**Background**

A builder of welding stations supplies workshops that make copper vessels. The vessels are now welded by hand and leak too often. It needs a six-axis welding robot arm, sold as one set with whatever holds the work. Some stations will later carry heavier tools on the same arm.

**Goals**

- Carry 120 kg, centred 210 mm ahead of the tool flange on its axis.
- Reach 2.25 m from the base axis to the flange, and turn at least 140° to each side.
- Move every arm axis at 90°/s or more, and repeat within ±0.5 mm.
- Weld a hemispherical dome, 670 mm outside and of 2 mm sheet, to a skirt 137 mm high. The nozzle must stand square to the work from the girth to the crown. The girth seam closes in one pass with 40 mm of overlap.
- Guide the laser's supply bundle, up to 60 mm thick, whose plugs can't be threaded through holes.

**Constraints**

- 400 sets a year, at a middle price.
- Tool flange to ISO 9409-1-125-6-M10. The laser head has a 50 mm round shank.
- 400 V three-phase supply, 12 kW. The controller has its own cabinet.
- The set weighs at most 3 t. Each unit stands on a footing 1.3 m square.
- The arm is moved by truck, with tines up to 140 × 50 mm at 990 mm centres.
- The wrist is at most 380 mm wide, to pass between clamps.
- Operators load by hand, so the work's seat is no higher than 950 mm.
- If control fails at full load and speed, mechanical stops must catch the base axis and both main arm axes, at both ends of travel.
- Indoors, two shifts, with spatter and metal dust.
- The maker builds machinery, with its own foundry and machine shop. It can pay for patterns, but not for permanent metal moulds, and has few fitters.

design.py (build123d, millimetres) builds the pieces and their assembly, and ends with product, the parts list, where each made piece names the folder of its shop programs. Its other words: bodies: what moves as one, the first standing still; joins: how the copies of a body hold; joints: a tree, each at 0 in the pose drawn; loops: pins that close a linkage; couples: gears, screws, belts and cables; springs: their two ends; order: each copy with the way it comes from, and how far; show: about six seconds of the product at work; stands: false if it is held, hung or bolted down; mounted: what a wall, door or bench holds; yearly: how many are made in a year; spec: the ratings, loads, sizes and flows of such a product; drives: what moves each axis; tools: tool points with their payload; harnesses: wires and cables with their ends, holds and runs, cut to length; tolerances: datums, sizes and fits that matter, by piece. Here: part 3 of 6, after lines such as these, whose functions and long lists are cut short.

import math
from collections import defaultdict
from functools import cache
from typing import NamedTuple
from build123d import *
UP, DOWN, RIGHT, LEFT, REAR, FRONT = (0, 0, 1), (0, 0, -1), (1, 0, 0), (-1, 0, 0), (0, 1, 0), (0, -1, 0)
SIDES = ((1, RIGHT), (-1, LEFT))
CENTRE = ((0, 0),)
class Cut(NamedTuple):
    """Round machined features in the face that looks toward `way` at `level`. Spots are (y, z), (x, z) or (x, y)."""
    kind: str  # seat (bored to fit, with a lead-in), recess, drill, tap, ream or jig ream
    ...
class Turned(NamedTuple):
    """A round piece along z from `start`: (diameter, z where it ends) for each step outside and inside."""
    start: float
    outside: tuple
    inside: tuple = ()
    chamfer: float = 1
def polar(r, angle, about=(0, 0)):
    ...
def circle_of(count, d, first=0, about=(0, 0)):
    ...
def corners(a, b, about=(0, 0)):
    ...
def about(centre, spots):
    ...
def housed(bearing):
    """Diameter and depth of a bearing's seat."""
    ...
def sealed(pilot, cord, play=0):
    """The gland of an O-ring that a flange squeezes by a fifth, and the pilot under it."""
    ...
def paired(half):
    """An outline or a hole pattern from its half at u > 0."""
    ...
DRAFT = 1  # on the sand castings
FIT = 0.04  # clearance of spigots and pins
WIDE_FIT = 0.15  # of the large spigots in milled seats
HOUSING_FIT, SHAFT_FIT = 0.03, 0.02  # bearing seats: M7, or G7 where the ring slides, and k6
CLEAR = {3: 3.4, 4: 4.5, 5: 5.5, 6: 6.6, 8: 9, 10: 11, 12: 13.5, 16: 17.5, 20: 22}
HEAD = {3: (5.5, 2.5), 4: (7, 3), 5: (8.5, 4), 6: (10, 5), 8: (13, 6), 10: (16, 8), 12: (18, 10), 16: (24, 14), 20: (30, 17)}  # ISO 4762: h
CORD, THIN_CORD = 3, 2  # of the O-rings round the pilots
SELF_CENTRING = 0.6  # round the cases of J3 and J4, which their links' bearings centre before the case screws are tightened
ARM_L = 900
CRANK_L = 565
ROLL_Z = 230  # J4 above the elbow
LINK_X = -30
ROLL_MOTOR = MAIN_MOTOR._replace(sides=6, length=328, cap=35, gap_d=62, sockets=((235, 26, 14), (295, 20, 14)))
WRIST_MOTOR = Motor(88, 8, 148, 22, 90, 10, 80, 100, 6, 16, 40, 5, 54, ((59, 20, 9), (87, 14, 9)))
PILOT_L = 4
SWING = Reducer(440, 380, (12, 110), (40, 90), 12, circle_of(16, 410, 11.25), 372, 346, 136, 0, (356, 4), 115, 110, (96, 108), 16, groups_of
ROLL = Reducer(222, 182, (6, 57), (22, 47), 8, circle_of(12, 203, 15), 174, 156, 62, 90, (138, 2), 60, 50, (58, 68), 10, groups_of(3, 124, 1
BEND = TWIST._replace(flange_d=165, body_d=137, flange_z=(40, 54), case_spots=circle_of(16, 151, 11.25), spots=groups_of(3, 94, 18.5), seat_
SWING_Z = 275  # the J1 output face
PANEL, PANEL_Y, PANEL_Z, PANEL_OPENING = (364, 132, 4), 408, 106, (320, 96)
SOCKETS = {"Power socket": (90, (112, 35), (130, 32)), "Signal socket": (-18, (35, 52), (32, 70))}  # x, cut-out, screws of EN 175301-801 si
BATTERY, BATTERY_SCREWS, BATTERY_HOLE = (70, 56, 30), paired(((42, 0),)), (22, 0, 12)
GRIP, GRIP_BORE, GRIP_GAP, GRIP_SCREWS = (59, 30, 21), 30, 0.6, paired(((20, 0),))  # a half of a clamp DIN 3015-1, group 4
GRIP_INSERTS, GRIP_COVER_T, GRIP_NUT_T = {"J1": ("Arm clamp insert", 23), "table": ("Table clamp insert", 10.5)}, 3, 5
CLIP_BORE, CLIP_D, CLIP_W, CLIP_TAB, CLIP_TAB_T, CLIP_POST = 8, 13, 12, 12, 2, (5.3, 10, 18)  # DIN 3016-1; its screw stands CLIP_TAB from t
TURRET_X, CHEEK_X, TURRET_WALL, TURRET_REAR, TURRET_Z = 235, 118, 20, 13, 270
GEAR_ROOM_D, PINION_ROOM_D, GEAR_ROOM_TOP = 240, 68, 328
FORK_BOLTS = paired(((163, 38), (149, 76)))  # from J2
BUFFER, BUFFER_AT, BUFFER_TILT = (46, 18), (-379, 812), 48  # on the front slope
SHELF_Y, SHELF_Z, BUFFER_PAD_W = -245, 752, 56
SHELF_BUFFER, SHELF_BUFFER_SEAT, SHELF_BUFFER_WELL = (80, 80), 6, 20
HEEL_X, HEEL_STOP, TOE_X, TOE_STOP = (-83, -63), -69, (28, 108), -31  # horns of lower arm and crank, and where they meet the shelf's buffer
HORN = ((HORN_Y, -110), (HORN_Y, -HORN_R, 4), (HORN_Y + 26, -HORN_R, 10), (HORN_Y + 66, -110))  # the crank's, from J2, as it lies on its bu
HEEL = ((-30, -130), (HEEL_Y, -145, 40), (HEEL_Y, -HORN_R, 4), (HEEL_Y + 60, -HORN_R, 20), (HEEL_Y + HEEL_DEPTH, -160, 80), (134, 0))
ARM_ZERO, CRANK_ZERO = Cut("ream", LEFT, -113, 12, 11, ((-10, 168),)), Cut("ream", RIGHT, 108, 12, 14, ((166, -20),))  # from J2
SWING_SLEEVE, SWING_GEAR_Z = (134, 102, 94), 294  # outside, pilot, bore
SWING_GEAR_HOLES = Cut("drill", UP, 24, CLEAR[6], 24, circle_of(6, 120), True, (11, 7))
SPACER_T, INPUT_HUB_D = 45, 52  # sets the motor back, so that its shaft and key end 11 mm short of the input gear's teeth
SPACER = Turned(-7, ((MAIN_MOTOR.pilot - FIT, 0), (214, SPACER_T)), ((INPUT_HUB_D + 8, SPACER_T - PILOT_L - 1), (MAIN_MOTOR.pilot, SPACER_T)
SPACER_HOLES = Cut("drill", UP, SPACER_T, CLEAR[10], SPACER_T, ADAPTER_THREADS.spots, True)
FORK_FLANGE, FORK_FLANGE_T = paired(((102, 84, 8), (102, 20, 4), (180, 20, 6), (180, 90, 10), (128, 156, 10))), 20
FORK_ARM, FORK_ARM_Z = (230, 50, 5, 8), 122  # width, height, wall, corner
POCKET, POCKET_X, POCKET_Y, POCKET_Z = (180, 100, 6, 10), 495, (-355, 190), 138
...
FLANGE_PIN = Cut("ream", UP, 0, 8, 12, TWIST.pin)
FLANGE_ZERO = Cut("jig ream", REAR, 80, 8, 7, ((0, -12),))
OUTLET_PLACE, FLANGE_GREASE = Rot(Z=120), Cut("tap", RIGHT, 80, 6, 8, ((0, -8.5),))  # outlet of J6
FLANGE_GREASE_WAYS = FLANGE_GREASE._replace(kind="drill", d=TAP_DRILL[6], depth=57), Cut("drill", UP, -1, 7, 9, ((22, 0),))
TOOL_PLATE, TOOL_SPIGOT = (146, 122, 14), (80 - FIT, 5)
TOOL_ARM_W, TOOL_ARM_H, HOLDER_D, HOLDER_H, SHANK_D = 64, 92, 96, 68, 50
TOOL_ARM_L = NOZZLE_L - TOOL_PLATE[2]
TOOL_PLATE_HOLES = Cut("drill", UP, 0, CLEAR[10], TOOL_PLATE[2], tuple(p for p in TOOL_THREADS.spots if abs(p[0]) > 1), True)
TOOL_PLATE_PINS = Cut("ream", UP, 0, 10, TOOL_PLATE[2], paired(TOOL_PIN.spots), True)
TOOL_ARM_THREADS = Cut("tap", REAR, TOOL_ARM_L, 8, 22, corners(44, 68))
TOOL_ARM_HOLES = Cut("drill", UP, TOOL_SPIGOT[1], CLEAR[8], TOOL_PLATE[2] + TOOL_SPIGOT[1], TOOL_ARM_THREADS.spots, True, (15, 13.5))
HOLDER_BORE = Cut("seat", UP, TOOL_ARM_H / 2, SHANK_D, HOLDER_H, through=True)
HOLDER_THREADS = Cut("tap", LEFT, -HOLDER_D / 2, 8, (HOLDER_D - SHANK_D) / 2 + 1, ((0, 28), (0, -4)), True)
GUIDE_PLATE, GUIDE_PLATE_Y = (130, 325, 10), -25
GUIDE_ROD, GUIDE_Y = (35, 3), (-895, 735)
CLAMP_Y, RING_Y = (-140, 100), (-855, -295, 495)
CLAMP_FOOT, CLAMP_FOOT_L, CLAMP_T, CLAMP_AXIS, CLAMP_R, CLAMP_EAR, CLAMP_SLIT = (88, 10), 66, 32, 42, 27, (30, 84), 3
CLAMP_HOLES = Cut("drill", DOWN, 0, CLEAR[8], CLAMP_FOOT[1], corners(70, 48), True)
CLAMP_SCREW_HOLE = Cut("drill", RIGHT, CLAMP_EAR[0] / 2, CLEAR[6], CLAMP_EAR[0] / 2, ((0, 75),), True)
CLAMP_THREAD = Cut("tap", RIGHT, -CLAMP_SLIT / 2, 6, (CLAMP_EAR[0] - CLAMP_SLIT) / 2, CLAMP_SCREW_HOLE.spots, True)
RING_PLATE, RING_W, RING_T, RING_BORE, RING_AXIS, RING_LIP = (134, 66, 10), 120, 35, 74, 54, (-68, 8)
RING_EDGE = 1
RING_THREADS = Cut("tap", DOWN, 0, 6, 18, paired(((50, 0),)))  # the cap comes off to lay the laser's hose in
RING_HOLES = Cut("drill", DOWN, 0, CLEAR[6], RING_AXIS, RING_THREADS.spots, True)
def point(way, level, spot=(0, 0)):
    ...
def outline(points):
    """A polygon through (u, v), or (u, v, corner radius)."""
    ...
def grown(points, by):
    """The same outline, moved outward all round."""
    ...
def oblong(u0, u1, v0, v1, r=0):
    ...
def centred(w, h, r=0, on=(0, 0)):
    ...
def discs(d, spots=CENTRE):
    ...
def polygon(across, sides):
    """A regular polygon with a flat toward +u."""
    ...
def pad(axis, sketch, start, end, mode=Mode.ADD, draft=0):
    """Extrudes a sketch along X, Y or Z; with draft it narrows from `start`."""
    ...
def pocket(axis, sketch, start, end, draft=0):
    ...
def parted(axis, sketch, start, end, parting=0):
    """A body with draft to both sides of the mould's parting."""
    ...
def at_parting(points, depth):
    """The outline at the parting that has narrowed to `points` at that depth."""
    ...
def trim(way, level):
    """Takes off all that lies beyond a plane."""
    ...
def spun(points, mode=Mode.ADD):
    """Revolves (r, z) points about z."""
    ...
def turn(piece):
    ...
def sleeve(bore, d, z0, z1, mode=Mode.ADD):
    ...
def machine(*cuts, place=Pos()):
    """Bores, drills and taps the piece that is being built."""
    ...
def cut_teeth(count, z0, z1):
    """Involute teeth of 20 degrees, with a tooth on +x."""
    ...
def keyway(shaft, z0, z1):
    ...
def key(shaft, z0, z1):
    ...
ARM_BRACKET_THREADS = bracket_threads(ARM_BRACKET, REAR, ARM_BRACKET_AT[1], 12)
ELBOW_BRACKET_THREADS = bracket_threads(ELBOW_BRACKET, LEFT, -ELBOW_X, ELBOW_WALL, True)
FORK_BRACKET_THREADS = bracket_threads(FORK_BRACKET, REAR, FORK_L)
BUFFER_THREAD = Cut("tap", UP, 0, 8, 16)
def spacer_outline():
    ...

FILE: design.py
@cache
def make_motor_spacer():
    with BuildPart() as spacer:
        turn(SPACER)
        pad("Z", spacer_outline(), SPACER.start, SPACER_T, Mode.INTERSECT)
        machine(SPACER_HOLES)
    return spacer.part


FORK_FLANGE_HOLES = Cut("drill", UP, FORK_FLANGE_T, CLEAR[12], FORK_FLANGE_T, FORK_BOLTS, True)


@cache
def make_fork_flange():
    with BuildPart() as flange:
        pad("Z", outline(FORK_FLANGE), 0, FORK_FLANGE_T)
        machine(FORK_FLANGE_HOLES)
    return flange.part


def hollow_section(w, h, wall, r):
    return centred(w, h, r) - centred(w - 2 * wall, h - 2 * wall, r - wall)


FORK_ARM_L = POCKET_X - POCKET[0] / 2 - TURRET_X - FORK_FLANGE_T
FORK_ARM_VENT = Cut("drill", DOWN, -FORK_ARM[1] / 2, 6, FORK_ARM[2], CENTRE, True)  # for welding


@cache
def make_fork_arm():
    with BuildPart() as arm:
        pad("X", hollow_section(*FORK_ARM), -FORK_ARM_L / 2, FORK_ARM_L / 2)
        machine(FORK_ARM_VENT)
    return arm.part


@cache
def make_fork_pocket():
    with BuildPart() as tube:
        pad("Y", hollow_section(*POCKET), *POCKET_Y)
        machine(POCKET_HOLE)
    return tube.part


@cache
def arm_room():
    with BuildPart() as room:
        pad("Y", outline(grown(ARM_FRONT, -ARM_WALL - 2)), -220, 220)
        pad("X", outline(ARM_ROOM_SIDE), -220, 220, Mode.INTERSECT)
        pad("X", (discs(2 * (ARM_HUB_R - ARM_HUB_WALL)) & oblong(-200, ARM_HUB_FLAT - ARM_HUB_WALL, -200, 200)) + oblong(-112, 20, 0, 200), -68, -22)
        pad("Y", oblong(*ARM_INLET, 12), 0, 100)
        pad("Z", oblong(*ARM_OUTLET, 24), ARM_CROTCH - 40, ARM_CROTCH + 10)
    return room.part


@cache
def arm_casting():
    x, y, z = ARM_BRACKET_AT
    with BuildPart() as arm:
        parted("Y", outline(ARM_FRONT), -220, 150)
        pad("X", outline(ARM_SIDE) + discs(2 * EAR_R, ((0, ARM_L),)), -220, 220, Mode.INTERSECT)
        front_and_back = [f for f in arm.faces() if abs(f.normal_at().X) < 0.01 and f.center().Z > 1]
        fillet([e for f in front_and_back for e in f.edges() if abs(e.center().X) > 1], ARM_BLEND)
        pad("X", discs(2 * ARM_HUB_R), ARM_HUB_X[0], ARM_HUB_X[1] + 1)
        pad("X", discs(EAR_BOSS_D, ((0, ARM_L),)), -EAR_BOSS_X, EAR_BOSS_X)
        pad("Y", discs(BUFFER[0] + 6, ARM_BUFFER_THREAD.spots), 58, ARM_BUFFER_THREAD.level, draft=5)
        pad("X", Rot(Z=-HEEL_STOP) * outline(HEEL), *HEEL_X)
        pocket("X", oblong(ARM_HUB_FLAT, 200, -100, 100), HEEL_X[1], ARM_HUB_X[1] + 1)
        for place in TAIL_BUFFERS:
            pad("Y", discs(BUFFER[0] + 6, ((place.position.X, place.position.Z),)), 58, 92, draft=3)
            with Locations(place):
                Cylinder(BUFFER_PAD_W / 2, BUFFER_PAD_W, align=(Align.CENTER, Align.CENTER, Align.MIN), mode=Mode.SUBTRACT)
        pocket("X", discs(2 * ARM_HUB_R + 12) + oblong(-220, 0, -150, 88), ARM_HUB_X[1], 220)  # room for the crank's hub
        pocket("Y", outline(paired(((EAR_X, ARM_CROTCH, ARM_CROTCH_R), (EAR_X, 1100)))), -220, 220)
        pocket("X", outline(ARM_TAIL_ROOM) + oblong(-26, 120, 758, 850), -EAR_X, EAR_X)
        add(arm_room(), mode=Mode.SUBTRACT)
        pocket("X", discs(112), ARM_HUB_X[1], -40)  # cored hub
        add(ARM_BRACKET_TURN * pad("Y", oblong(x - 26, x + 52, z + 9, z + 40, 5), 52, y, Mode.PRIVATE))  # pad for the cable bracket
    return arm.part


@cache
def make_lower_arm():
    with BuildPart() as arm:
        add(arm_casting())
        machine(ARM_PILOT, ARM_THREADS, ARM_BEARING_SEAT, *EAR_BORES, *EAR_THREADS, *ARM_FIXTURE, ARM_BUFFER_THREAD, ARM_ZERO, *ARM_GREASE_WAYS, ARM_GREASE)
        machine(ARM_BRACKET_THREADS, ARM_EARTH, place=ARM_BRACKET_TURN)
        for place in TAIL_BUFFERS:
            machine(BUFFER_THREAD, place=place)
    return arm.part


CRANK_PARTING = 80


@cache
def crank_casting():
    with BuildPart() as crank:
        parted("X", outline(CRANK_SIDE), -CRANK_W - 1, CRANK_W + 1, CRANK_PARTING)
        pad("Z", outline(CRANK_PLAN), -200, 200, Mode.INTERSECT)
        parted("X", discs(2 * ARM_HUB_R), *CRANK_X, CRANK_PARTING)
        parted("X", Rot(Z=-TOE_STOP) * outline(HORN), *TOE_X, CRANK_PARTING)
        trim(REAR, WEIGHT_Y)
        pocket("X", oblong(*CRANK_POCKET, 20), LINK_X - LINK_SLOT / 2, CRANK_POCKET_X, 2)
        pocket("X", discs(240) - discs(110), CRANK_X[0], CRANK_POCKET_X, 3)
        pocket("X", discs(130), CRANK_X[1], 94, 5)  # grease room
        pocket("X", outline(LINK_SWEEP), LINK_X - LINK_SLOT / 2, LINK_X + LINK_SLOT / 2)
    return crank.part


@cache
def make_crank():
    with BuildPart() as crank:
        add(crank_casting())
        machine(CRANK_PILOT, CRANK_THREADS, CRANK_STUB_SEAT, CRANK_FIXTURE, CRANK_END_THREADS, CRANK_DOWELS, CRANK_ZERO)
        machine(CRANK_GREASE_WAY, CRANK_GREASE, place=CRANK_INLET_PLACE)
    return crank.part


@cache
def make_crank_stub():
    with BuildPart() as stub:
        turn(CRANK_STUB)
    return stub.part


def thrust_pads(gap, lowest=-THRUST_PAD_D):
    """What the link's washers run on, to each side of its slot."""
    face = discs(THRUST_PAD_D, WEIGHT_BORE.spots) & oblong(0, 2 * CRANK_L, lowest, THRUST_PAD_D)
    return [pad("X", face, LINK_X + s * gap / 2, LINK_X + s * LINK_SLOT / 2, Mode.PRIVATE) for s, _ in SIDES]


def weight_cores():
    """The link's slot, the ways to its pin, the wells of the four screws, and the pockets."""
    pin = discs(PLUG_D, WEIGHT_BORE.spots)
    return [pad("X", outline(LINK_SWEEP), LINK_X - LINK_SLOT / 2, LINK_X + LINK_SLOT / 2, Mode.PRIVATE),
            pad("X", pin, -WEIGHT_X, WEIGHT_PIN_X[0], Mode.PRIVATE), pad("X", pin, WEIGHT_PIN_X[1], WEIGHT_X, Mode.PRIVATE),
            pad("Y", discs(34, WEIGHT_BOLTS), WEIGHT_SEAT_Y, 830, Mode.PRIVATE), pad("Y", discs(26, WEIGHT_BOLTS), WEIGHT_Y, WEIGHT_FIXTURE.level, Mode.PRIVATE),
            *(pad("X", outline(WEIGHT_ROOM), *x, Mode.PRIVATE) for x in WEIGHT_ROOM_X)]


@cache
def counterweight_casting():
    with BuildPart() as weight:
        parted("X", at_parting(WEIGHT_SIDE, WEIGHT_X), -WEIGHT_X, WEIGHT_X)
        trim(FRONT, WEIGHT_Y)
        trim(REAR, WEIGHT_REAR)
        add(weight_cores(), mode=Mode.SUBTRACT)
        add(thrust_pads(WEIGHT_GAP, 0))
    return weight.part


@cache
def make_counterweight():
    with BuildPart() as weight:
        add(counterweight_casting())
        machine(WEIGHT_HOLES, WEIGHT_PIN_HOLES, WEIGHT_BORE)
    return weight.part


@cache
def link_casting():
    half = LINK_W / 2
    with BuildPart() as link:
        pad("Z", outline(LINK_SECTION + tuple((-x, -y) for x, y in LINK_SECTION)), 0, ARM_L)
        parted("X", discs(2 * LINK_EYE_R, LINK_BORES.spots), -half, half)
    return link.part


@cache
def make_link_bar():
    with BuildPart() as link:
        add(link_casting())
        machine(LINK_BORES, LINK_MOUTHS, LINK_FIXTURE)
    return link.part


def end_thread(piece, way, size=10):
    """The thread in a pin's end that takes its retaining screw."""
    return Cut("tap", way, piece.start if way == DOWN else piece.outside[-1][1], size, 2 * size + 2)

@cache
def make_lower_link_pin():
    with BuildPart() as pin:
        turn(LOWER_PIN)
        machine(end_thread(LOWER_PIN, DOWN))
    return pin.part


@cache
def make_upper_link_pin():
    with BuildPart() as pin:
        turn(UPPER_PIN)
        machine(end_thread(UPPER_PIN, DOWN))
    return pin.part


@cache
def make_thrust_washer():
    with BuildPart() as washer:
        turn(THRUST_WASHER)
    return washer.part


# ---- Balancers

@cache
def make_balancer_pin():
    with BuildPart() as pin:
        turn(ANCHOR_PIN)
        machine(end_thread(ANCHOR_PIN, UP))
    return pin.part


@cache
def make_balancer_tube():
    with BuildPart() as tube:
        turn(CAN_TUBE)
        for relief in CAN_RELIEFS:
            sleeve(0, *relief, Mode.SUBTRACT)
    return tube.part


@cache
def make_balancer_lid():
    with BuildPart() as lid:
        turn(CAN_LID)
        sleeve(LID_RELIEF[0], CAN_THREAD + 1, *LID_RELIEF[1:], Mode.SUBTRACT)
        machine(JACK_THREADS)
    return lid.part


PIVOT_SEAT = Cut("seat", RIGHT, EYE_T / 2, housed(PIVOT_BEARING)[0], (EYE_T + PIVOT_RACE[1]) / 2)
PIVOT_BORE = Cut("recess", RIGHT, -PIVOT_RACE[1] / 2, 38, (EYE_T - PIVOT_RACE[1]) / 2, through=True)
CAP_VENT = Cut("drill", DOWN, 0, 10, CAN_CAP.outside[-1][1], paired(((45, 0),)), True)  # also for the pin spanner
PISTON_VENT = Cut("drill", UP, PISTON.outside[-1][1], 6, PISTON.outside[-1][1] - PISTON.start, ((40, 0),), True)


@cache
def make_balancer_lug():
    with BuildPart() as lug:
        pad("X", outline(paired(((LUG_W / 2, CAN_Z[1]), (LUG_W / 2, LUG_TOP, 10)))), -EYE_T / 2, EYE_T / 2)
        machine(PIVOT_SEAT, PIVOT_BORE)
    return lug.part


@cache
def make_balancer_eye():
    with BuildPart() as eye:
        pad("X", outline(paired(((EYE_W / 2, -EYE_W / 2, 20), (EYE_W / 2, EYE_L, 4)))), -EYE_T / 2, EYE_T / 2)
        machine(PIVOT_SEAT, PIVOT_BORE, EYE_THREAD)
    return eye.part


@cache
def make_balancer_cap():
    with BuildPart() as cap:
        turn(CAN_CAP)
        sleeve(CAP_RELIEF[0], CAN_THREAD + 1, *CAP_RELIEF[1:], Mode.SUBTRACT)
        machine(CAP_VENT)
    return cap.part


@cache
def make_balancer_piston():
    with BuildPart() as piston:
        turn(PISTON)
        sleeve(PISTON_GROOVE[0], CAN_BORE, *PISTON_GROOVE[1:], Mode.SUBTRACT)
        machine(PISTON_VENT)
    return piston.part


@cache
def make_balancer_rod():
    with BuildPart() as rod:
        turn(ROD)
        for z in (-ROD_RELIEF[1], ROD_L):
            sleeve(ROD_RELIEF[0], 17, z, z + ROD_RELIEF[1], Mode.SUBTRACT)
    return rod.part


@cache
def make_balancer_spring():  # the room that its coils take
    with BuildPart() as spring:
        sleeve(SPRING_D - 2 * SPRING_WIRE, SPRING_D, 0, SPRING_L)
    return spring.part


# ---- Elbow and J4

@cache
def make_elbow_trunnion():
    with BuildPart() as trunnion:
        turn(TRUNNION)
        machine(TRUNNION_HOLES, end_thread(TRUNNION, UP))
    return trunnion.part


@cache
def make_trunnion_shim():
    with BuildPart() as shim:
        sleeve(EAR_BORES[0].d + 0.4, TRUNNION_D - 2, 0, SHIM_T)
        pocket("Z", discs(CLEAR[10] + 1, TRUNNION_SCREWS), 0, SHIM_T)
    return shim.part


@cache
def elbow_casting():
    inner = ELBOW_X - ELBOW_WALL
    with BuildPart() as housing:
        parted("X", at_parting(ELBOW_SIDE, ELBOW_X), -ELBOW_X, ELBOW_X)
        trim(UP, LEDGE_Z)
        pocket("X", outline(ELBOW_ROOM), -inner, inner)
        for s, _ in SIDES:
            pad("X", oblong(-101, 70, 106, LEDGE_Z), s * LEDGE_X, s * (inner + 1))
        pocket("Y", discs(2 * BARREL_R + 6, (ROLL_AXIS,)), -200, BARREL_Y[1])
        for s, _ in SIDES:
            pad("X", discs(ELBOW_BOSS[0]), s * ELBOW_BOSS[1], s * (inner + 1))
            pocket("X", discs(ELBOW_CORE_D), s * (ELBOW_BOSS[1] - 1), s * ELBOW_X)
        pad("X", discs(THRUST_PAD_D, TAIL_BORE.spots) + oblong(CRANK_L - 14, CRANK_L + 14, 0, 40), -inner - 1, inner + 1)
        pocket("X", oblong(430, 700, -100, 100), LINK_X - LINK_SLOT / 2, LINK_X + LINK_SLOT / 2)
        add(thrust_pads(TAIL_GAP))
    return housing.part


@cache
def make_elbow_housing():
    with BuildPart() as housing:
        add(elbow_casting())
        machine(*ELBOW_SEATS, *ELBOW_CAP_SEATS, TAIL_BORE, LEDGE_THREADS, LEDGE_DOWELS, *ELBOW_FIXTURE, ELBOW_BRACKET_THREADS, ELBOW_GREASE)
    return housing.part


@cache
def barrel_casting():
    (front, rear), r = SIDE_BOSS_Y, SIDE_BOSS_D / 2
    with BuildPart() as housing:
        pad("Y", discs(2 * BARREL_R, (ROLL_AXIS,)), *BARREL_Y)
        pad("Y", discs(BARREL_BAND[0], (ROLL_AXIS,)), BARREL_Y[1] - BARREL_BAND[1], BARREL_Y[1])
        pad("Y", discs(CASE_LUG_D, BARREL_THREADS.spots), BARREL_Y[1] - BARREL_LUG_L, BARREL_Y[1])
        for y in SIDE_BOSS_Y:
            pad("Z", centred(2 * SIDE_BOSS_X, SIDE_BOSS_D, r - 4, (0, y)), LEDGE_Z + 10, SIDE_BOSS_TOP)
            pad("Y", discs(16, BARREL_FIXTURE[0].spots), y - r, y + r)  # flats for the drill
        foot = oblong(-SIDE_BOSS_X, SIDE_BOSS_X, front - r, rear + r, r - 4)
        pad("Z", foot, LEDGE_Z + 5, LEDGE_Z + 22)
        pad("Z", foot - centred(2 * LEDGE_X, 400) - oblong(-200, 200, front + 32, rear - 32), LEDGE_Z, LEDGE_Z + 5)
        pad("Z", discs(POST_D, POST_THREADS.spots), ROLL_Z, POST_TOP)
        pocket("Y", discs(BARREL_CORE_D, (ROLL_AXIS,)), BARREL_Y[0], ROLL_SEAT_Y - ROLL_PILOT.depth)
    return housing.part


@cache
def make_j4_housing():
    with BuildPart() as housing:
        add(barrel_casting())
        machine(ROLL_SEAL_SEAT, ROLL_RELIEF, ROLL_BEARING_SEAT, *sealed(ROLL_MOUTH, CORD), *sealed(ROLL_PILOT, CORD, SELF_CENTRING), ROLL_THREADS, BARREL_THREADS,
                POST_THREADS, BARREL_HOLES, BARREL_DOWELS, *BARREL_FIXTURE, BARREL_GREASE, BARREL_ZERO)
    return housing.part


CASE_SPIGOT = (ROLL_MOUTH.d - WIDE_FIT, 9)
CASE_SPUR_ROOM = Cut("recess", FRONT, CASE_Y[0] - CASE_SPIGOT[1], 170, 12)  # round the reducer's spur gears


@cache
def gear_case_room():
    with BuildPart() as room:
        pad("Y", discs(CASE_D - 16), CASE_Y[0] - 15, CASE_WALL_Y - 4)
        pad("Y", discs(GEAR_BEARING[1] + 24), CASE_Y[0], CASE_WALL_Y)
        pad("Y", discs(PINION_ROOM_D, (ROLL_MOTOR_AT,)), 162, CASE_Y[1] + 10)
        pad("Y", discs(PIPE_SEAL[0] + 5), CASE_WALL_Y, CASE_Y[1] + 10)
    return room.part


@cache
def gear_case_casting():
    front, rear = CASE_Y
    with BuildPart() as case:
        pad("Y", Rot(Z=90) * discs(BARREL_BAND[0]), front, front + CASE_FLANGE_T)
        pad("Y", discs(CASE_LUG_D, CASE_SCREWS), front, front + CASE_LUG_L)
        pad("Y", discs(CASE_SPIGOT[0]), front - CASE_SPIGOT[1], front)
        pad("Y", discs(CASE_D), front, rear)
        fillet([e for e in case.edges().filter_by(GeomType.CIRCLE) if abs(e.radius - CASE_D / 2) < 0.01 and e.center().Y < rear - 1], 12)
        pad("Y", discs(PINION_ROOM_D + 18, (ROLL_MOTOR_AT,)), 153, rear)
        pad("Y", centred(ROLL_MOTOR.flange, ROLL_MOTOR.flange, 12, ROLL_MOTOR_AT), rear - CASE_PLATE_T, rear)
        add(gear_case_room(), mode=Mode.SUBTRACT)
    return case.part


@cache
def make_j4_gear_case():
    with BuildPart() as case:
        add(gear_case_casting())
        machine(CASE_HOLES, CASE_SPUR_ROOM, CASE_GREASE, CASE_BEARING_SEAT, CASE_RELIEF, CASE_SEAL_SEAT, CASE_MOTOR_PILOT, CASE_MOTOR_THREADS, CASE_FIXTURE)
    return case.part


@cache
def make_j4_centre_gear():
    with BuildPart() as gear:
        turn(ROLL_GEAR)
        cut_teeth(ROLL_TEETH, ROLL_GEAR.outside[0][1], ROLL_GEAR.outside[1][1])
        machine(ROLL_GEAR_HOLES)
    return gear.part


@cache
def make_j4_spindle():
    with BuildPart() as spindle:
        turn(SPINDLE)
        sleeve(SPINDLE_RELIEF[0], ROLL_NUT[1], *SPINDLE_RELIEF[1:], Mode.SUBTRACT)
        machine(SPINDLE_HOLES, SPINDLE_THREADS)
    return spindle.part


@cache
def make_j4_cable_pipe():
    with BuildPart() as pipe:
        turn(ROLL_PIPE)
        for groove in ROLL_PIPE_GROOVES:
            sleeve(0, *groove, Mode.SUBTRACT)
    return pipe.part


# ---- Forearm and wrist

def round_to_box(inset, box_y):
    """The forearm's blend from the round tube to the wrist's box, as one loft between outlines of eight edges each."""
    r, w, h, corner = TUBE_D / 2 - inset, BOX_W / 2 - inset, BOX_H / 2 - inset, BOX_R - inset
    bulge = corner * (1 - math.sqrt(0.5))
    quarter = ((w, 0), (w, h - corner), (w - bulge, h - bulge), (w - corner, h), (0, h))
    half = (*quarter, *((-u, v) for u, v in quarter[-2:0:-1]))
    box = (*half, *((-u, -v) for u, v in half))
    ring = [polar(r, math.degrees(math.atan2(v, u))) for u, v in box]
    sections = []
    for y, spots in ((TUBE_ROUND_Y, ring), (box_y, box)):
        with BuildLine(mode=Mode.PRIVATE) as section:
            for k in range(1, 16, 2):
                a, b, c = (point(REAR, y, spots[(k + i) % 16]) for i in range(3))
                Line(a, c) if spots is box and k % 4 == 3 else ThreePointArc(a, b, c)
        sections.append(Wire(section.edges()))
    add(Solid.make_loft(sections, ruled=True))


@cache
def tube_room():
    with BuildPart() as room:
        pad("Y", discs(TUBE_D - 2 * TUBE_WALL), SPINDLE_Y - TUBE_PILOT.depth, TUBE_ROUND_Y)
        fillet(room.edges().filter_by(GeomType.CIRCLE).sort_by(Axis.Y)[-1], 4)
        round_to_box(TUBE_WALL, TUBE_END_Y + TUBE_FLANGE_T)
        pocket("Z", oblong(*HATCH[:2], TUBE_END_Y, HATCH[3] + TUBE_WALL), -TUBE_D, HATCH_Z[1])
        pad("Z", oblong(*HAND_HOLE, 20), HATCH_Z[0] - 10, -60)
        pad("Y", centred(*TUBE_OPENING), TUBE_END_Y - 10, TUBE_END_Y + TUBE_FLANGE_T + 1)
    return room.part


@cache
def tube_casting():
    with BuildPart() as tube:
        pad("Y", discs(TUBE_D), SPINDLE_Y, TUBE_ROUND_Y)
        round_to_box(0, TUBE_END_Y + BAND_L)
        pad("Y", centred(BOX_W + 2 * BAND, BOX_H + 2 * BAND, BOX_R + BAND), TUBE_END_Y, TUBE_END_Y + BAND_L)
        pad("Z", oblong(*HATCH, 8), HATCH_Z[0], -60)
        pocket("Z", oblong(*HATCH), HATCH_Z[0], -TUBE_D)
        pocket("Z", centred(40, 18, 5, (0, TUBE_TIE_Y)), HATCH_Z[0], HATCH_Z[0] + 4)  # for a cable tie
        add(tube_room(), mode=Mode.SUBTRACT)
        pad("Y", discs(TUBE_SEAT_D, WRIST_BOLTS), TUBE_END_Y + 1, TUBE_END_Y + TUBE_HOLES.depth)
    return tube.part


@cache
def make_forearm_tube():
    with BuildPart() as tube:
        add(tube_casting())
        machine(TUBE_PILOT, TUBE_THREADS, TUBE_ACCESS, TUBE_HOLES, TUBE_DOWELS, TUBE_FIXTURE, HATCH_THREADS, TUBE_TIE_HOLES, TUBE_ZERO)
    return tube.part


@cache
def make_hand_hole_cover():
    x0, x1, y0, y1 = HATCH
    with BuildPart() as cover:
        pad("Z", oblong(x0 + 1, x1 - 1, y0 + 3, y1 - 3, 7), 0, HATCH_T)
        pocket("Z", discs(6, HATCH_THREADS.spots), 0, HATCH_T)
    return cover.part


def cheek_outline(side, inset=0):
    r, end = BOX_H / 2 - inset, CHEEK_Y[side] - inset
    with BuildSketch() as cheek:
        with BuildLine():
            FilletPolyline((0, -r), (end, -r), (end, r), (0, r), radius=30 - inset)
            ThreePointArc((0, r), (-r, 0), (0, -r))
        make_face()
    return cheek.sketch


def wrist_box(inset, x0, x1, rear):
    h = BOX_H / 2
    slope = (h - NOSE_H / 2) / (NOSE_Y[1] - NOSE_Y[0])
    nose = ((NOSE_Y[0], NOSE_H / 2, 12), (NOSE_Y[1] + 40, h + 40 * slope), (600, h + 40 * slope))
    with BuildPart() as box:
        pad("Y", oblong(x0, x1, inset - h, h - inset, BOX_R - inset), NOSE_Y[0] - 1, rear)
        pad("X", outline(grown((*nose, *((y, -z, *r) for y, z, *r in reversed(nose))), -inset)), -200, 200, Mode.INTERSECT)
    return box.part


@cache
def fork_room():
    with BuildPart() as room:
        add(wrist_box(FORK_WALL, FORK_WALL - BOX_W / 2, FORK_X[0], FORK_L - FORK_END_T))
        pad("Y", oblong(*FORK_OPENING, 20), FORK_L - FORK_END_T - 1, FORK_L + 10)
        pad("X", oblong(*FORK_WINDOW, 16), -FORK_X[1] - 10, -80)
    return room.part


@cache
def fork_casting():
    with BuildPart() as fork:
        add(wrist_box(0, -BOX_W / 2, BOX_W / 2, FORK_L))
        pad("Y", centred(BOX_W + 2 * BAND, BOX_H + 2 * BAND, BOX_R + BAND), FORK_L - BAND_L, FORK_L)
        for s, _ in SIDES:
            pad("X", cheek_outline(s), s * FORK_X[0], s * FORK_X[1])
        add(fork_room(), mode=Mode.SUBTRACT)
    return fork.part


@cache
def make_wrist_fork():
    with BuildPart() as fork:
        add(fork_casting())
        machine(BEND_MOUTH, BEND_PILOT, BEND_THREADS, PLATE_SEAT, MOTOR_WAY, PLATE_SEAT_THREADS, STUD_SEATS, FORK_BEARING_SEAT, FORK_BORE, *COVER_THREADS,
                FORK_END_THREADS, FORK_DOWELS, FORK_BRACKET_THREADS, FORK_FIXTURE, STUD_THREADS, CHEEK_DOWELS, FORK_ZERO, CHEEK_CLIP_THREADS)
    return fork.part


def cover_body(side, inset, wall):
    (y0, z0), (y1, z1) = COVER_SLOPE
    fall = (z0 - z1) / (y1 - y0)
    with BuildPart() as body:
        pad("Z", cheek_outline(side, inset), 0, COVER_H - wall, draft=1.5 * DRAFT)
        fillet(body.edges().group_by(Axis.Z)[-1], COVER_R - wall - inset / 2)
        if side < 0:
            pocket("Y", outline(((y0 - 30, z0 + 30 * fall - wall), (y1 + 3, z1 - 3 * fall - wall), (y1 + 3, 2 * z0))), -BOX_H, BOX_H)
    return body.part


@cache
def cover_casting(side):
    with BuildPart() as cover:
        add(cover_body(side, 0, 0))
        add(cover_body(side, COVER_RIM, COVER_WALL), mode=Mode.SUBTRACT)
        if side > 0:
            pad("Z", discs(COVER_BOSS_D), COVER_H - 1, COVER_BEARING_SEAT.level, draft=5 * DRAFT)
    return cover.part


def cover_holes(spots, seat):
    return Cut("drill", UP, COVER_H, CLEAR[4], COVER_H, spots, True, (7.5, COVER_H - seat))


GEAR_COVER_HOLES = (cover_holes(RIM_SCREWS + END_SCREWS[1], COVER_SEAT),)
CABLE_COVER_HOLES = (cover_holes(RIM_SCREWS, COVER_SEAT), cover_holes(END_SCREWS[-1], COVER_LOW_SEAT))
COVER_GREASE = Cut("tap", FRONT, -BOX_H / 2, 10, COVER_RIM, ((60, 13), (340, 13)), True)  # inlet and outlet of J5


@cache
def make_gear_cover():
    with BuildPart() as cover:
        add(cover_casting(1))
        machine(*GEAR_COVER_HOLES, COVER_BEARING_SEAT, COVER_RELIEF, COVER_DOWELS, COVER_GREASE)
    return cover.part


@cache
def make_cable_cover():
    with BuildPart() as cover:
        add(cover_casting(-1))
        machine(*CABLE_COVER_HOLES)
    return cover.part


def gasket(side):
    with BuildPart() as seal:
        pad("Z", cheek_outline(side) - cheek_outline(side, COVER_RIM), 0, GASKET_T)
        pocket("Z", discs(CLEAR[4], RIM_SCREWS + END_SCREWS[side] + CHEEK_DOWELS.spots * (side > 0)), 0, GASKET_T)
    return seal.part


@cache
def make_gear_cover_gasket():
    return gasket(1)


@cache
def make_cable_cover_gasket():
    return gasket(-1)


@cache
def make_j5_motor_plate():
    with BuildPart() as plate:
        turn(MOTOR_PLATE)
        machine(MOTOR_PLATE_HOLES, MOTOR_PLATE_THREADS)
    return plate.part


@cache
def make_j5_pinion():
    (_, hub), (_, end) = BEND_PINION.outside
    with BuildPart() as pinion:
        turn(BEND_PINION)
        cut_teeth(BEND_TEETH[0], hub, end)
        keyway(WRIST_MOTOR.shaft, 0, end)
    return pinion.part


@cache
def make_j5_idler_gear():
    with BuildPart() as gear:
        turn(IDLER)
        sleeve(0, *IDLER_GROOVE, Mode.SUBTRACT)
        cut_teeth(BEND_TEETH[1], 0, GEAR_W)
    return gear.part


@cache
def make_j5_gear():
    with BuildPart() as gear:
        turn(BEND_WHEEL)
        cut_teeth(BEND_TEETH[2], 0, GEAR_W)
        keyway(WRIST_MOTOR.shaft, 0, BEND_WHEEL.outside[-1][1])
    return gear.part


@cache
def make_idler_stud():
    with BuildPart() as stud:
        turn(IDLER_STUD)
    return stud.part


@cache
def body_room():
    with BuildPart() as room:
        pad("Y", oblong(*MOTOR_ROOM, 16), BODY_Y - 10, 34)
        pad("Y", oblong(*LEAD_CHANNEL, 6), BODY_Y - 10, 0)
        pad("Y", centred(94, 94, 16), 0, TAIL_Y - 10)
        pad("Y", discs(PLUG_D), 0, TAIL_Y + 10)
    return room.part


@cache
def tilting_body_casting():
    with BuildPart() as body:
        parted("X", outline(((BODY_Y - 5, -BODY_Z), (-42, -BODY_Z, 20), (14, -74), (14, 74), (-42, BODY_Z, 20), (BODY_Y - 5, BODY_Z))), -BODY_X, BODY_X)
        parted("X", discs(2 * BODY_EAR_R), -BODY_X, BODY_X)
        trim(FRONT, BODY_Y)
        pad("Y", discs(TAIL_D), 0, TAIL_Y)
        fillet(body.edges().group_by(Axis.Y)[-1], 8)
        add(body_room(), mode=Mode.SUBTRACT)
    return body.part

@cache
def make_tilting_body():
    with BuildPart() as body:
        add(tilting_body_casting())
        machine(BODY_MOUTH, BODY_MOUTH_THREADS, BODY_POCKET, BODY_PILOT, BODY_THREADS, BODY_TRUNNION_SEAT, BODY_CABLE_BORE, BODY_TRUNNION_THREADS, BODY_FIXTURE,
                BODY_MOTOR_WAY, BODY_GREASE_WAY, BODY_PIN, BODY_BEARING_SEAT, BODY_RELIEF, *BODY_ZEROS)
    return body.part


@cache
def make_wrist_trunnion():
    with BuildPart() as trunnion:
        turn(WRIST_TRUNNION)
        sleeve(0, *WRIST_GROOVE, Mode.SUBTRACT)
        machine(WRIST_TRUNNION_HOLES, TRUNNION_CLIP_THREAD)
    return trunnion.part


@cache
def make_j6_adapter():
    with BuildPart() as adapter:
        turn(TWIST_ADAPTER)
        machine(TWIST_ADAPTER_HOLES, TWIST_ADAPTER_THREADS, TWIST_GREASE)
    return adapter.part


@cache
def make_tool_flange():
    with BuildPart() as flange:
        turn(TOOL_FLANGE)
        machine(TOOL_THREADS, TOOL_PIN, FLANGE_HOLES, FLANGE_PIN, FLANGE_ZERO)
        machine(*FLANGE_GREASE_WAYS, FLANGE_GREASE, place=OUTLET_PLACE)
    return flange.part


# ---- Tool bracket and cable guide

@cache
def make_tool_plate():
    with BuildPart() as plate:
        pad("Z", centred(*TOOL_PLATE[:2], 16), -TOOL_PLATE[2], 0)
        pad("Z", discs(TOOL_SPIGOT[0]), 0, TOOL_SPIGOT[1])
        chamfer(plate.edges().group_by(Axis.Z)[-1], 1)
        machine(TOOL_PLATE_HOLES, TOOL_PLATE_PINS, TOOL_ARM_HOLES)
    return plate.part


def tool_arm_plan():
    with BuildSketch() as plan:
        Circle(HOLDER_D / 2)
        add(oblong(-TOOL_ARM_W / 2, TOOL_ARM_W / 2, 0, TOOL_ARM_L))
        fillet([v for v in plan.vertices() if 1 < v.Y < HOLDER_D], 12)
    return plan.sketch


HOLDER_STEP_Y = 42


@cache
def make_tool_arm():
    with BuildPart() as arm:
        pad("Z", tool_arm_plan(), -TOOL_ARM_H / 2, TOOL_ARM_H / 2)
        pocket("Z", oblong(-HOLDER_D, HOLDER_D, -HOLDER_D, HOLDER_STEP_Y), -TOOL_ARM_H / 2, TOOL_ARM_H / 2 - HOLDER_H)
        machine(HOLDER_BORE, HOLDER_THREADS, TOOL_ARM_THREADS)
    return arm.part


GUIDE_PLATE_HOLES = Cut("drill", UP, GUIDE_PLATE[2], CLEAR[8], GUIDE_PLATE[2], POST_THREADS.spots, True)
GUIDE_PLATE_THREADS = Cut("tap", UP, GUIDE_PLATE[2], 8, GUIDE_PLATE[2], tuple(p for y in CLAMP_Y for p in about((0, y), CLAMP_HOLES.spots)), True)


@cache
def make_guide_plate():
    with BuildPart() as plate:
        pad("Z", centred(*GUIDE_PLATE[:2], 5, (0, GUIDE_PLATE_Y)), 0, GUIDE_PLATE[2])
        machine(GUIDE_PLATE_HOLES, GUIDE_PLATE_THREADS)
    return plate.part


@cache
def make_guide_rod():
    with BuildPart() as rod:
        sleeve(GUIDE_ROD[0] - 2 * GUIDE_ROD[1], GUIDE_ROD[0], *GUIDE_Y)
    return rod.part


def clamp_outline():
    (foot_w, foot_t), (ear_w, top) = CLAMP_FOOT, CLAMP_EAR
    return outline(paired(((foot_w / 2, 0), (foot_w / 2, foot_t, 2), (CLAMP_R, foot_t, 8.5), (CLAMP_R, CLAMP_AXIS + 12, 14), (ear_w / 2, CLAMP_AXIS + 24, 8.5), (ear_w / 2, top, 3))))


CLAMP_BORE = Cut("seat", FRONT, -CLAMP_T / 2, GUIDE_ROD[0], CLAMP_T, ((0, CLAMP_AXIS),), True)
RING_PLATE_THREADS = Cut("tap", UP, RING_PLATE[2], 8, RING_PLATE[2], CLAMP_HOLES.spots, True)
RING_PLATE_HOLES = Cut("drill", UP, RING_PLATE[2], CLEAR[6], RING_PLATE[2], RING_HOLES.spots, True)


@cache
def make_rod_clamp():
    with BuildPart() as clamp:
        pad("Y", clamp_outline(), -CLAMP_FOOT_L / 2, CLAMP_FOOT_L / 2)
        for s, _ in SIDES:
            pocket("Y", oblong(-CLAMP_FOOT[0], CLAMP_FOOT[0], CLAMP_FOOT[1], CLAMP_EAR[1]), s * CLAMP_T / 2, s * CLAMP_FOOT_L / 2)
        pocket("Y", oblong(-CLAMP_SLIT / 2, CLAMP_SLIT / 2, CLAMP_AXIS, CLAMP_EAR[1]), -CLAMP_T / 2, CLAMP_T / 2)
        machine(CLAMP_BORE, CLAMP_HOLES, CLAMP_SCREW_HOLE, CLAMP_THREAD)
    return clamp.part


@cache
def make_ring_plate():
    with BuildPart() as plate:
        pad("Z", centred(*RING_PLATE[:2], 5), 0, RING_PLATE[2])
        machine(RING_PLATE_THREADS, RING_PLATE_HOLES)
    return plate.part


def ring_outline():
    with BuildSketch() as ring:
        add(oblong(-RING_W / 2, RING_W / 2, 0, RING_AXIS))
        add(discs(RING_BORE, ((0, RING_AXIS),)), mode=Mode.SUBTRACT)
    return ring.sketch


def ring_cap_outline():
    r = RING_W / 2
    sweep = math.degrees(math.atan2(RING_LIP[1], RING_LIP[0]) - math.acos(r / math.hypot(*RING_LIP)))
    with BuildSketch() as cap:
        with BuildLine():
            Polyline(polar(r, sweep), RING_LIP, (RING_LIP[0], 0), (r, 0))
            CenterArc((0, 0), r, 0, sweep)
        make_face()
        Circle(RING_BORE / 2, mode=Mode.SUBTRACT)
    return cap.sketch


def ring_half(sketch, holes):
    with BuildPart() as half:
        pad("Y", sketch, -RING_T / 2, RING_T / 2)
        chamfer(half.faces().filter_by(Axis.Y).edges(), RING_EDGE)
        machine(holes)
    return half.part


@cache
def make_guide_ring():
    return ring_half(ring_outline(), RING_HOLES)


@cache
def make_ring_cap():
    return ring_half(ring_cap_outline(), RING_THREADS)


# ---- Bought parts

@cache
def cap_screw(d, length):  # ISO 4762
    head, hexagon = HEAD[d]
    with BuildPart() as screw:
        spun(((0, -length), (d / 2 - 0.4, -length), (d / 2, 0.4 - length), (d / 2, 0), (head / 2, 0), (head / 2, 0.9 * d), (head / 2 - 0.1 * d, d), (0, d)))
        pocket("Z", polygon(hexagon, 6), 0.45 * d, d)
    return screw.part


@cache
def button_screw(d, length):  # ISO 7380
    with BuildPart() as screw:
        spun(((0, -length), (d / 2 - 0.4, -length), (d / 2, 0.4 - length), (d / 2, 0), (0.875 * d, 0), (0.875 * d, 0.15 * d), (0.6 * d, 0.55 * d, 0.4 * d), (0, 0.55 * d)))
        pocket("Z", polygon(0.625 * d, 6), 0.2 * d, 0.55 * d)
    return screw.part


@cache
def set_screw(d, length):  # ISO 4026
    with BuildPart() as screw:
        turn(Turned(-length, ((d, 0),), (), 0.6))
        pocket("Z", polygon(d / 2, 6), -d / 2, 0)
    return screw.part


@cache
def dowel(d, length):  # ISO 2338
    with BuildPart() as pin:
        turn(Turned(0, ((d, length),), (), min(1, d / 8)))
    return pin.part


@cache
def diamond_pin(d, length):
    """A p6 shank, and an f7 head that bears along y only."""
    with BuildPart() as pin:
        turn(Turned(0, ((d + 0.025, length / 2 - 1), (d - 0.025, length)), (), 0))
        pocket("Z", discs(2 * d) - outline(((0.35 * d, 0), (0, 0.65 * d), (-0.35 * d, 0), (0, -0.65 * d))), length / 2 - 1, length)
    return pin.part


@cache
def ring(bore, d, width):
    """A washer, bush, spacer or sleeve."""
    with BuildPart() as part:
        sleeve(bore, d, 0, width)
    return part.part


@cache
def clamp_half():  # DIN 3015-1
    with BuildPart() as half:
        pad("Z", centred(*GRIP[:2], 3) - discs(7, GRIP_SCREWS), GRIP_GAP / 2, GRIP[2])
        pocket("Y", discs(GRIP_BORE), -GRIP[1], GRIP[1])
    return half.part


@cache
def clamp_cover():  # DIN 3015-1
    with BuildPart() as cover:
        pad("Z", centred(*GRIP[:2], 3) - discs(7, GRIP_SCREWS), 0, GRIP_COVER_T)
    return cover.part


@cache
def cable_clip():  # DIN 3016-1, band and lining drawn as one
    eye = ((CLIP_TAB, CLIP_D / 2),)
    with BuildPart() as clip:
        pad("Y", oblong(-CLIP_W / 2, CLIP_TAB, 0, CLIP_TAB_T) + discs(CLIP_D, eye) - discs(CLIP_BORE, eye), -CLIP_W / 2, CLIP_W / 2)
        pocket("Z", discs(CLIP_POST[0]), 0, CLIP_TAB_T)
    return clip.part


@cache
def lock_nut():  # ISO 7040 M16
    with BuildPart() as nut:
        pad("Z", polygon(24, 6), 0, 14.8)
        pad("Z", discs(22), 14.8, 19.2)
        pocket("Z", discs(16), 0, 19.2)
    return nut.part


@cache
def bearing_ring(size, inner):  # the rolling elements are drawn with the outer ring
    bore, d, width = size
    race, track, play = bore + 0.32 * (d - bore), bore + 0.22 * (d - bore), 0.03 * inner
    raceway = ((race - 2 * play, 0.3 * width - play), (track - 2 * play, 0.7 * width + play), (race - 2 * play, width))
    with BuildPart() as part:
        turn(Turned(0, raceway, ((bore, width),), 0.4) if inner else Turned(0, ((d, width),), raceway, 0.4))
    return part.part


@cache
def spherical_ring(inner):  # ISO 12240-1
    (bore, d, width), (ball, race) = PIVOT_BEARING, PIVOT_RACE
    with BuildPart() as part:
        half = (width if inner else race) / 2
        turn(Turned(-half, ((d, half),), ((bore, half),), 0.4))
        Sphere(ball / 2 - 0.03 * inner, mode=Mode.INTERSECT if inner else Mode.SUBTRACT)
    return part.part


@cache
def lip_seal(bore, d, width):  # DIN 3760
    with BuildPart() as seal:
        spun(((bore / 2 + 1, 0), (d / 2, 0), (d / 2, width), (d / 2 - 1.5, width), (d / 2 - 1.5, 2), (bore / 2 + 2.5, 2), (bore / 2 + 2.5, width - 1), (bore / 2 - 0.2, width - 2)))
    return seal.part


@cache
def end_cap(d, width):  # a steel cup in rubber, drawn as one
    with BuildPart() as cap:
        turn(Turned(0, ((d + 0.3, width),), ((0, 2), (d - 4, width)), 0.5))
    return cap.part


@cache
def o_ring(bore, cord):
    with BuildPart() as part:
        Torus((bore + cord) / 2, cord / 2)
    return part.part


def o_ring_groove(bore, cord):
    sleeve(bore - 0.3 * cord, bore + 2.3 * cord, 0, 0.8 * cord, Mode.SUBTRACT)


MOTOR_O_RING = (124, 3)


def motor_core(m):
    """Where the magnets begin and end."""
    return m.flange_t + m.shaft, m.length - 2.6 * m.shaft


@cache
def motor_stator(m):
    z0, z1 = motor_core(m)
    with BuildPart() as stator:
        pad("Z", centred(m.flange, m.flange) & discs(m.circle + 3 * m.screw), 0, m.flange_t)
        pad("Z", Rot(Z=30 * (m.sides == 6)) * polygon(m.across, m.sides), m.flange_t, m.length)
        turn(Turned(-PILOT_L, ((m.pilot - FIT, 1),), (), 0.5))
        for z, d, h in m.sockets:
            with Locations(motor_socket(m, z, h)):
                Cylinder(d / 2, h + 1, align=(Align.CENTER, Align.CENTER, Align.MAX))
        pocket("Z", discs(CLEAR[m.screw], circle_of(4, m.circle, 45)), 0, m.flange_t)
        pocket("Z", discs(1.5 * m.shaft + 7), -PILOT_L, 0.5)
        pocket("Z", discs(1.25 * m.shaft + 0.06), 0, m.length)
        pocket("Z", discs(m.gap_d + 1.4), z0 - 0.1, z1 + 0.1)
        pocket("Z", discs(0.8 * m.across), z1 + 0.6 * m.shaft, m.length)
        if m.pilot > 100:
            o_ring_groove(*MOTOR_O_RING)
    return stator.part


def motor_socket(m, z, height):
    """The mouth of a motor's socket, with z looking out of it."""
    return Rot(Z=30 * (m.sides == 6)) * Pos(m.across / 2 + height, 0, z) * Rot(Y=90)


@cache
def motor_rotor(m):
    z0, z1 = motor_core(m)
    with BuildPart() as rotor:
        turn(Turned(-m.shaft_l, ((m.shaft - 0.02, 0), (1.25 * m.shaft, z0), (m.gap_d, z1), (1.25 * m.shaft, m.length - 2), (10, m.length + 8)), (), 0.5))
        key(m.shaft, 3 - m.shaft_l, -5)
        pocket("Z", discs(m.end_screw), -m.shaft_l, 2.6 * m.end_screw - m.shaft_l)
    return rotor.part


@cache
def motor_brake(m):
    z = motor_core(m)[1] + 0.6 * m.shaft
    with BuildPart() as brake:
        turn(Turned(z, ((0.66 * m.across, z + 0.7 * m.shaft), (0.8 * m.across, m.length)), ((1.25 * m.shaft + 1, m.length),)))
    return brake.part


@cache
def motor_encoder(m):
    with BuildPart() as encoder:
        turn(Turned(m.length, ((0.55 * m.across, m.length + m.cap - 6),), ((11, m.length + 9), (0, m.length + m.cap - 6))))
    return encoder.part


@cache
def encoder_cap(m):
    with BuildPart() as cap:
        pad("Z", Rot(Z=30 * (m.sides == 6)) * polygon(m.across, m.sides), m.length, m.length + m.cap)
        chamfer(cap.edges().group_by(Axis.Z)[-1], 2)
        pocket("Z", discs(m.across - 8), m.length, m.length + m.cap - 3)
    return cap.part


def main_bearing_z(r):
    """Where the case's pin ring lies, between the two main bearings."""
    z0, z1 = r.case_z
    return z0 + 0.25 * (z1 - z0), z0 + 0.65 * (z1 - z0)


@cache
def reducer_case(r):
    (z0, z1), (f0, f1), (b0, b1) = r.case_z, r.flange_z, main_bearing_z(r)
    with BuildPart() as case:
        turn(Turned(z0, ((r.body_d - FIT, f0), (r.flange_d - FIT, f1), (r.body_d - FIT, z1)), ((r.core_d + 0.1, b0 + 0.05), (r.core_d - 5.9, b1 - 0.05), (r.core_d + 0.1, z1))))
        pocket("Z", discs(CLEAR[r.case_screw], r.case_spots), f0, f1)
        if r.sunk:
            pocket("Z", discs(HEAD[r.case_screw][0] + 2, r.case_spots), f0, f0 + r.sunk)
    return case.part


@cache
def reducer_carrier(r):
    (b0, b1), (s0, s1) = main_bearing_z(r), r.spur_z
    cranks = circle_of(3, r.input_d + r.spur_d + 1)
    inside = ((r.recess_d, 4),) * bool(r.recess_d) + ((r.bore, s0 - 1),)
    with BuildPart() as carrier:
        turn(Turned(0, ((r.nose_d - FIT, r.case_z[0] - 0.5), (r.core_d, b0), (r.core_d - 6, b1), (r.core_d, s0 - 1)), inside))
        if not r.mesh_z:
            pad("Z", discs(r.spur_d, cranks), s0, s1)
            pocket("Z", discs(0.55 * r.spur_d, cranks), s1 - 2, s1)
            pad("Z", discs(0.28 * r.spur_d, cranks), s0 - 1, s1)
        o_ring_groove(*r.o_ring)
        if r.pin:
            machine(Cut("ream", DOWN, 0, 8, 14, r.pin))
        if r.seat_z:
            machine(Cut("drill", UP, s0 - 1, CLEAR[r.screw], s0 - 1, r.spots, True, (HEAD[r.screw][0] + 1, s0 - 1 - r.seat_z)))
        else:
            pocket("Z", discs(r.screw, r.spots), 0, 2 * r.screw)
    return carrier.part


SWING_SLEEVE_Z = SWING_Z - SWING_GEAR_Z


@cache
def j1_input_sleeve():
    d, pilot, bore = SWING_SLEEVE
    with BuildPart() as part:
        turn(Turned(SWING_SLEEVE_Z - 6, ((pilot - FIT, SWING_SLEEVE_Z), (d, 2), (SWING.bore - 0.06, SWING.spur_z[0] - 2), (SWING.input_d, SWING.spur_z[1])), ((bore, SWING.spur_z[1]),), 0.5))
        pocket("Z", discs(6, SWING_GEAR_HOLES.spots), SWING_SLEEVE_Z, SWING_SLEEVE_Z + 16)
    return part.part


@cache
def j4_input_sleeve():
    d, pilot, bore = ROLL_SLEEVE
    with BuildPart() as part:
        turn(Turned(10, ((ROLL.bore - 0.06, ROLL.spur_z[0] - 2), (ROLL.input_d, ROLL.spur_z[1] + 4), (d, ROLL_SLEEVE_L), (pilot - FIT, ROLL_SLEEVE_L + 4)), ((bore, ROLL_SLEEVE_L + 4),), 0.5))
        pocket("Z", discs(6, ROLL_GEAR_HOLES.spots), ROLL_SLEEVE_L - 14, ROLL_SLEEVE_L)
    return part.part


def input_nose(r):
    return (r.mesh_z or r.spur_z)[0] - 2


@cache
def input_gear(r, m, motor_z, hub):
    """Its hub is keyed and screwed on the shaft of a motor whose flange lies at motor_z; its teeth lie beyond the shaft's end."""
    tip = motor_z - m.shaft_l - 0.5
    with BuildPart() as gear:
        turn(Turned(input_nose(r), ((r.input_d, tip - 5.5), (hub, motor_z)), ((CLEAR[m.end_screw], tip), (m.shaft, motor_z)), 0.5))
        keyway(m.shaft, tip, motor_z)
    return gear.part


@cache
def j5_input_shaft():
    (journal, _, width), z0, z1 = INPUT_BEARING, GEAR_X - BEND_OUTPUT_X, INPUT_BEARING_X - BEND_OUTPUT_X
    with BuildPart() as shaft:
        turn(Turned(-width, ((journal + SHAFT_FIT / 2, 0), (20, 6), (BEND.input_d, z0), (WRIST_MOTOR.shaft - 0.02, z1 - 0.5), (journal - 0.03, z1 + width)), (), 0.5))
        key(WRIST_MOTOR.shaft, z0 + 1, z0 + GEAR_W - 1)
    return shaft.part


@cache
def circlip(bore, d, width):
    with BuildPart() as clip:
        pad("Z", discs(d) - discs(bore) + (discs(8, paired((polar(d / 2 - 4.5, 58),))) & discs(d)), 0, width)
        pocket("Z", oblong(-6, 6, 0, d) + discs(2.5, paired((polar(d / 2 - 4.5, 58),))), 0, width)
    return clip.part


@cache
def shaft_nut():
    bore, d, width = ROLL_NUT
    with BuildPart() as nut:
        turn(Turned(0, ((bore + 18, 3), (d, width)), ((bore, width),)))
        pocket("Z", discs(8, circle_of(4, (bore + d) / 2)), width - 8, width)
    return nut.part


@cache
def stop_buffer():
    with BuildPart() as buffer:
        turn(Turned(0, (BUFFER,), ((CLEAR[8], 4), (15, BUFFER[1])), 2))
    return buffer.part


@cache
def shelf_buffer():
    with BuildPart() as buffer:
        turn(Turned(0, (SHELF_BUFFER,), ((CLEAR[12], SHELF_BUFFER_SEAT), (SHELF_BUFFER_WELL, SHELF_BUFFER[1])), 1))
    return buffer.part


@cache
def hole_plug():
    with BuildPart() as plug:
        turn(Turned(-14, ((PLUG_D - 1, 0), (PLUG_D + 4, 3)), ((PLUG_D - 6, 0), (0, 3))))
        for z in (-9, -6, -3):  # ribs, which take up the scatter of a cored hole
            sleeve(PLUG_D - 2, PLUG_D + 1.6, z, z + 1)
    return plug.part


@cache
def rod_plug():
    bore = GUIDE_ROD[0] - 2 * GUIDE_ROD[1]
    with BuildPart() as plug:
        turn(Turned(-12, ((bore + 0.1, 0), (GUIDE_ROD[0], 3)), ((bore - 4, 0), (0, 3))))
    return plug.part


SOCKET_BACK = 14


@cache
def panel_socket(name):
    _, (w, h), pitch = SOCKETS[name]
    with BuildPart() as socket:
        pad("Z", centred(pitch[0] + 10, pitch[1] + 10, 4), 0, 4)
        pad("Z", centred(w + 6, h + 6, 4), 4, 28)
        pad("Z", centred(w - 1, h - 1, 2), -SOCKET_BACK, 0)
        pocket("Z", centred(w, h, 2), 12, 28)
        pocket("Z", discs(CLEAR[4], corners(*pitch)), 0, 4)
    return socket.part


@cache
def battery_box():
    w, h, t = BATTERY
    with BuildPart() as box:
        pad("Z", centred(w, h, 4), 0, t)
        pad("Z", centred(w + 26, 16, 4), 0, 4)
        pad("Z", discs(BATTERY_HOLE[2] - 1, (BATTERY_HOLE[:2],)), -PANEL[2] - 1, 0)  # the leads' spout, through the panel
        pocket("Z", discs(CLEAR[4], BATTERY_SCREWS), 0, 4)
    return box.part


HEAD_Z = (-112, -HOLDER_H - 2, 52, 190)  # from the holder's top: start of the nozzle's taper, shank's end, sensor's underside and top


@cache
def head_optics():
    with BuildPart() as optics:
        spun(((4, HEAD_Z[1]), (SHANK_D / 2 - 1, HEAD_Z[1]), ((SHANK_D - FIT) / 2, HEAD_Z[1] + 1), ((SHANK_D - FIT) / 2, 0), (30, 0), (30, 10), (41, 36), (41, HEAD_Z[2]), (18, HEAD_Z[2])))
    return optics.part


@cache
def head_nozzle():
    with BuildPart() as nozzle:
        spun(((2, HEAD_Z[0] - 20), (14, HEAD_Z[0] - 20), (21, HEAD_Z[0]), (21, HEAD_Z[1]), (4, HEAD_Z[1])))
    return nozzle.part


@cache
def head_sensor():
    with BuildPart() as block:
        pad("Z", centred(64, 64, 3), *HEAD_Z[2:])
        chamfer(block.edges().group_by(Axis.Z)[-1], 2)
        pocket("Z", discs(36), *HEAD_Z[2:])
        pocket("Z", centred(66, 66) - centred(62, 62, 2), HEAD_Z[3] - 30, HEAD_Z[3] - 29)  # seam of its lid
    return block.part
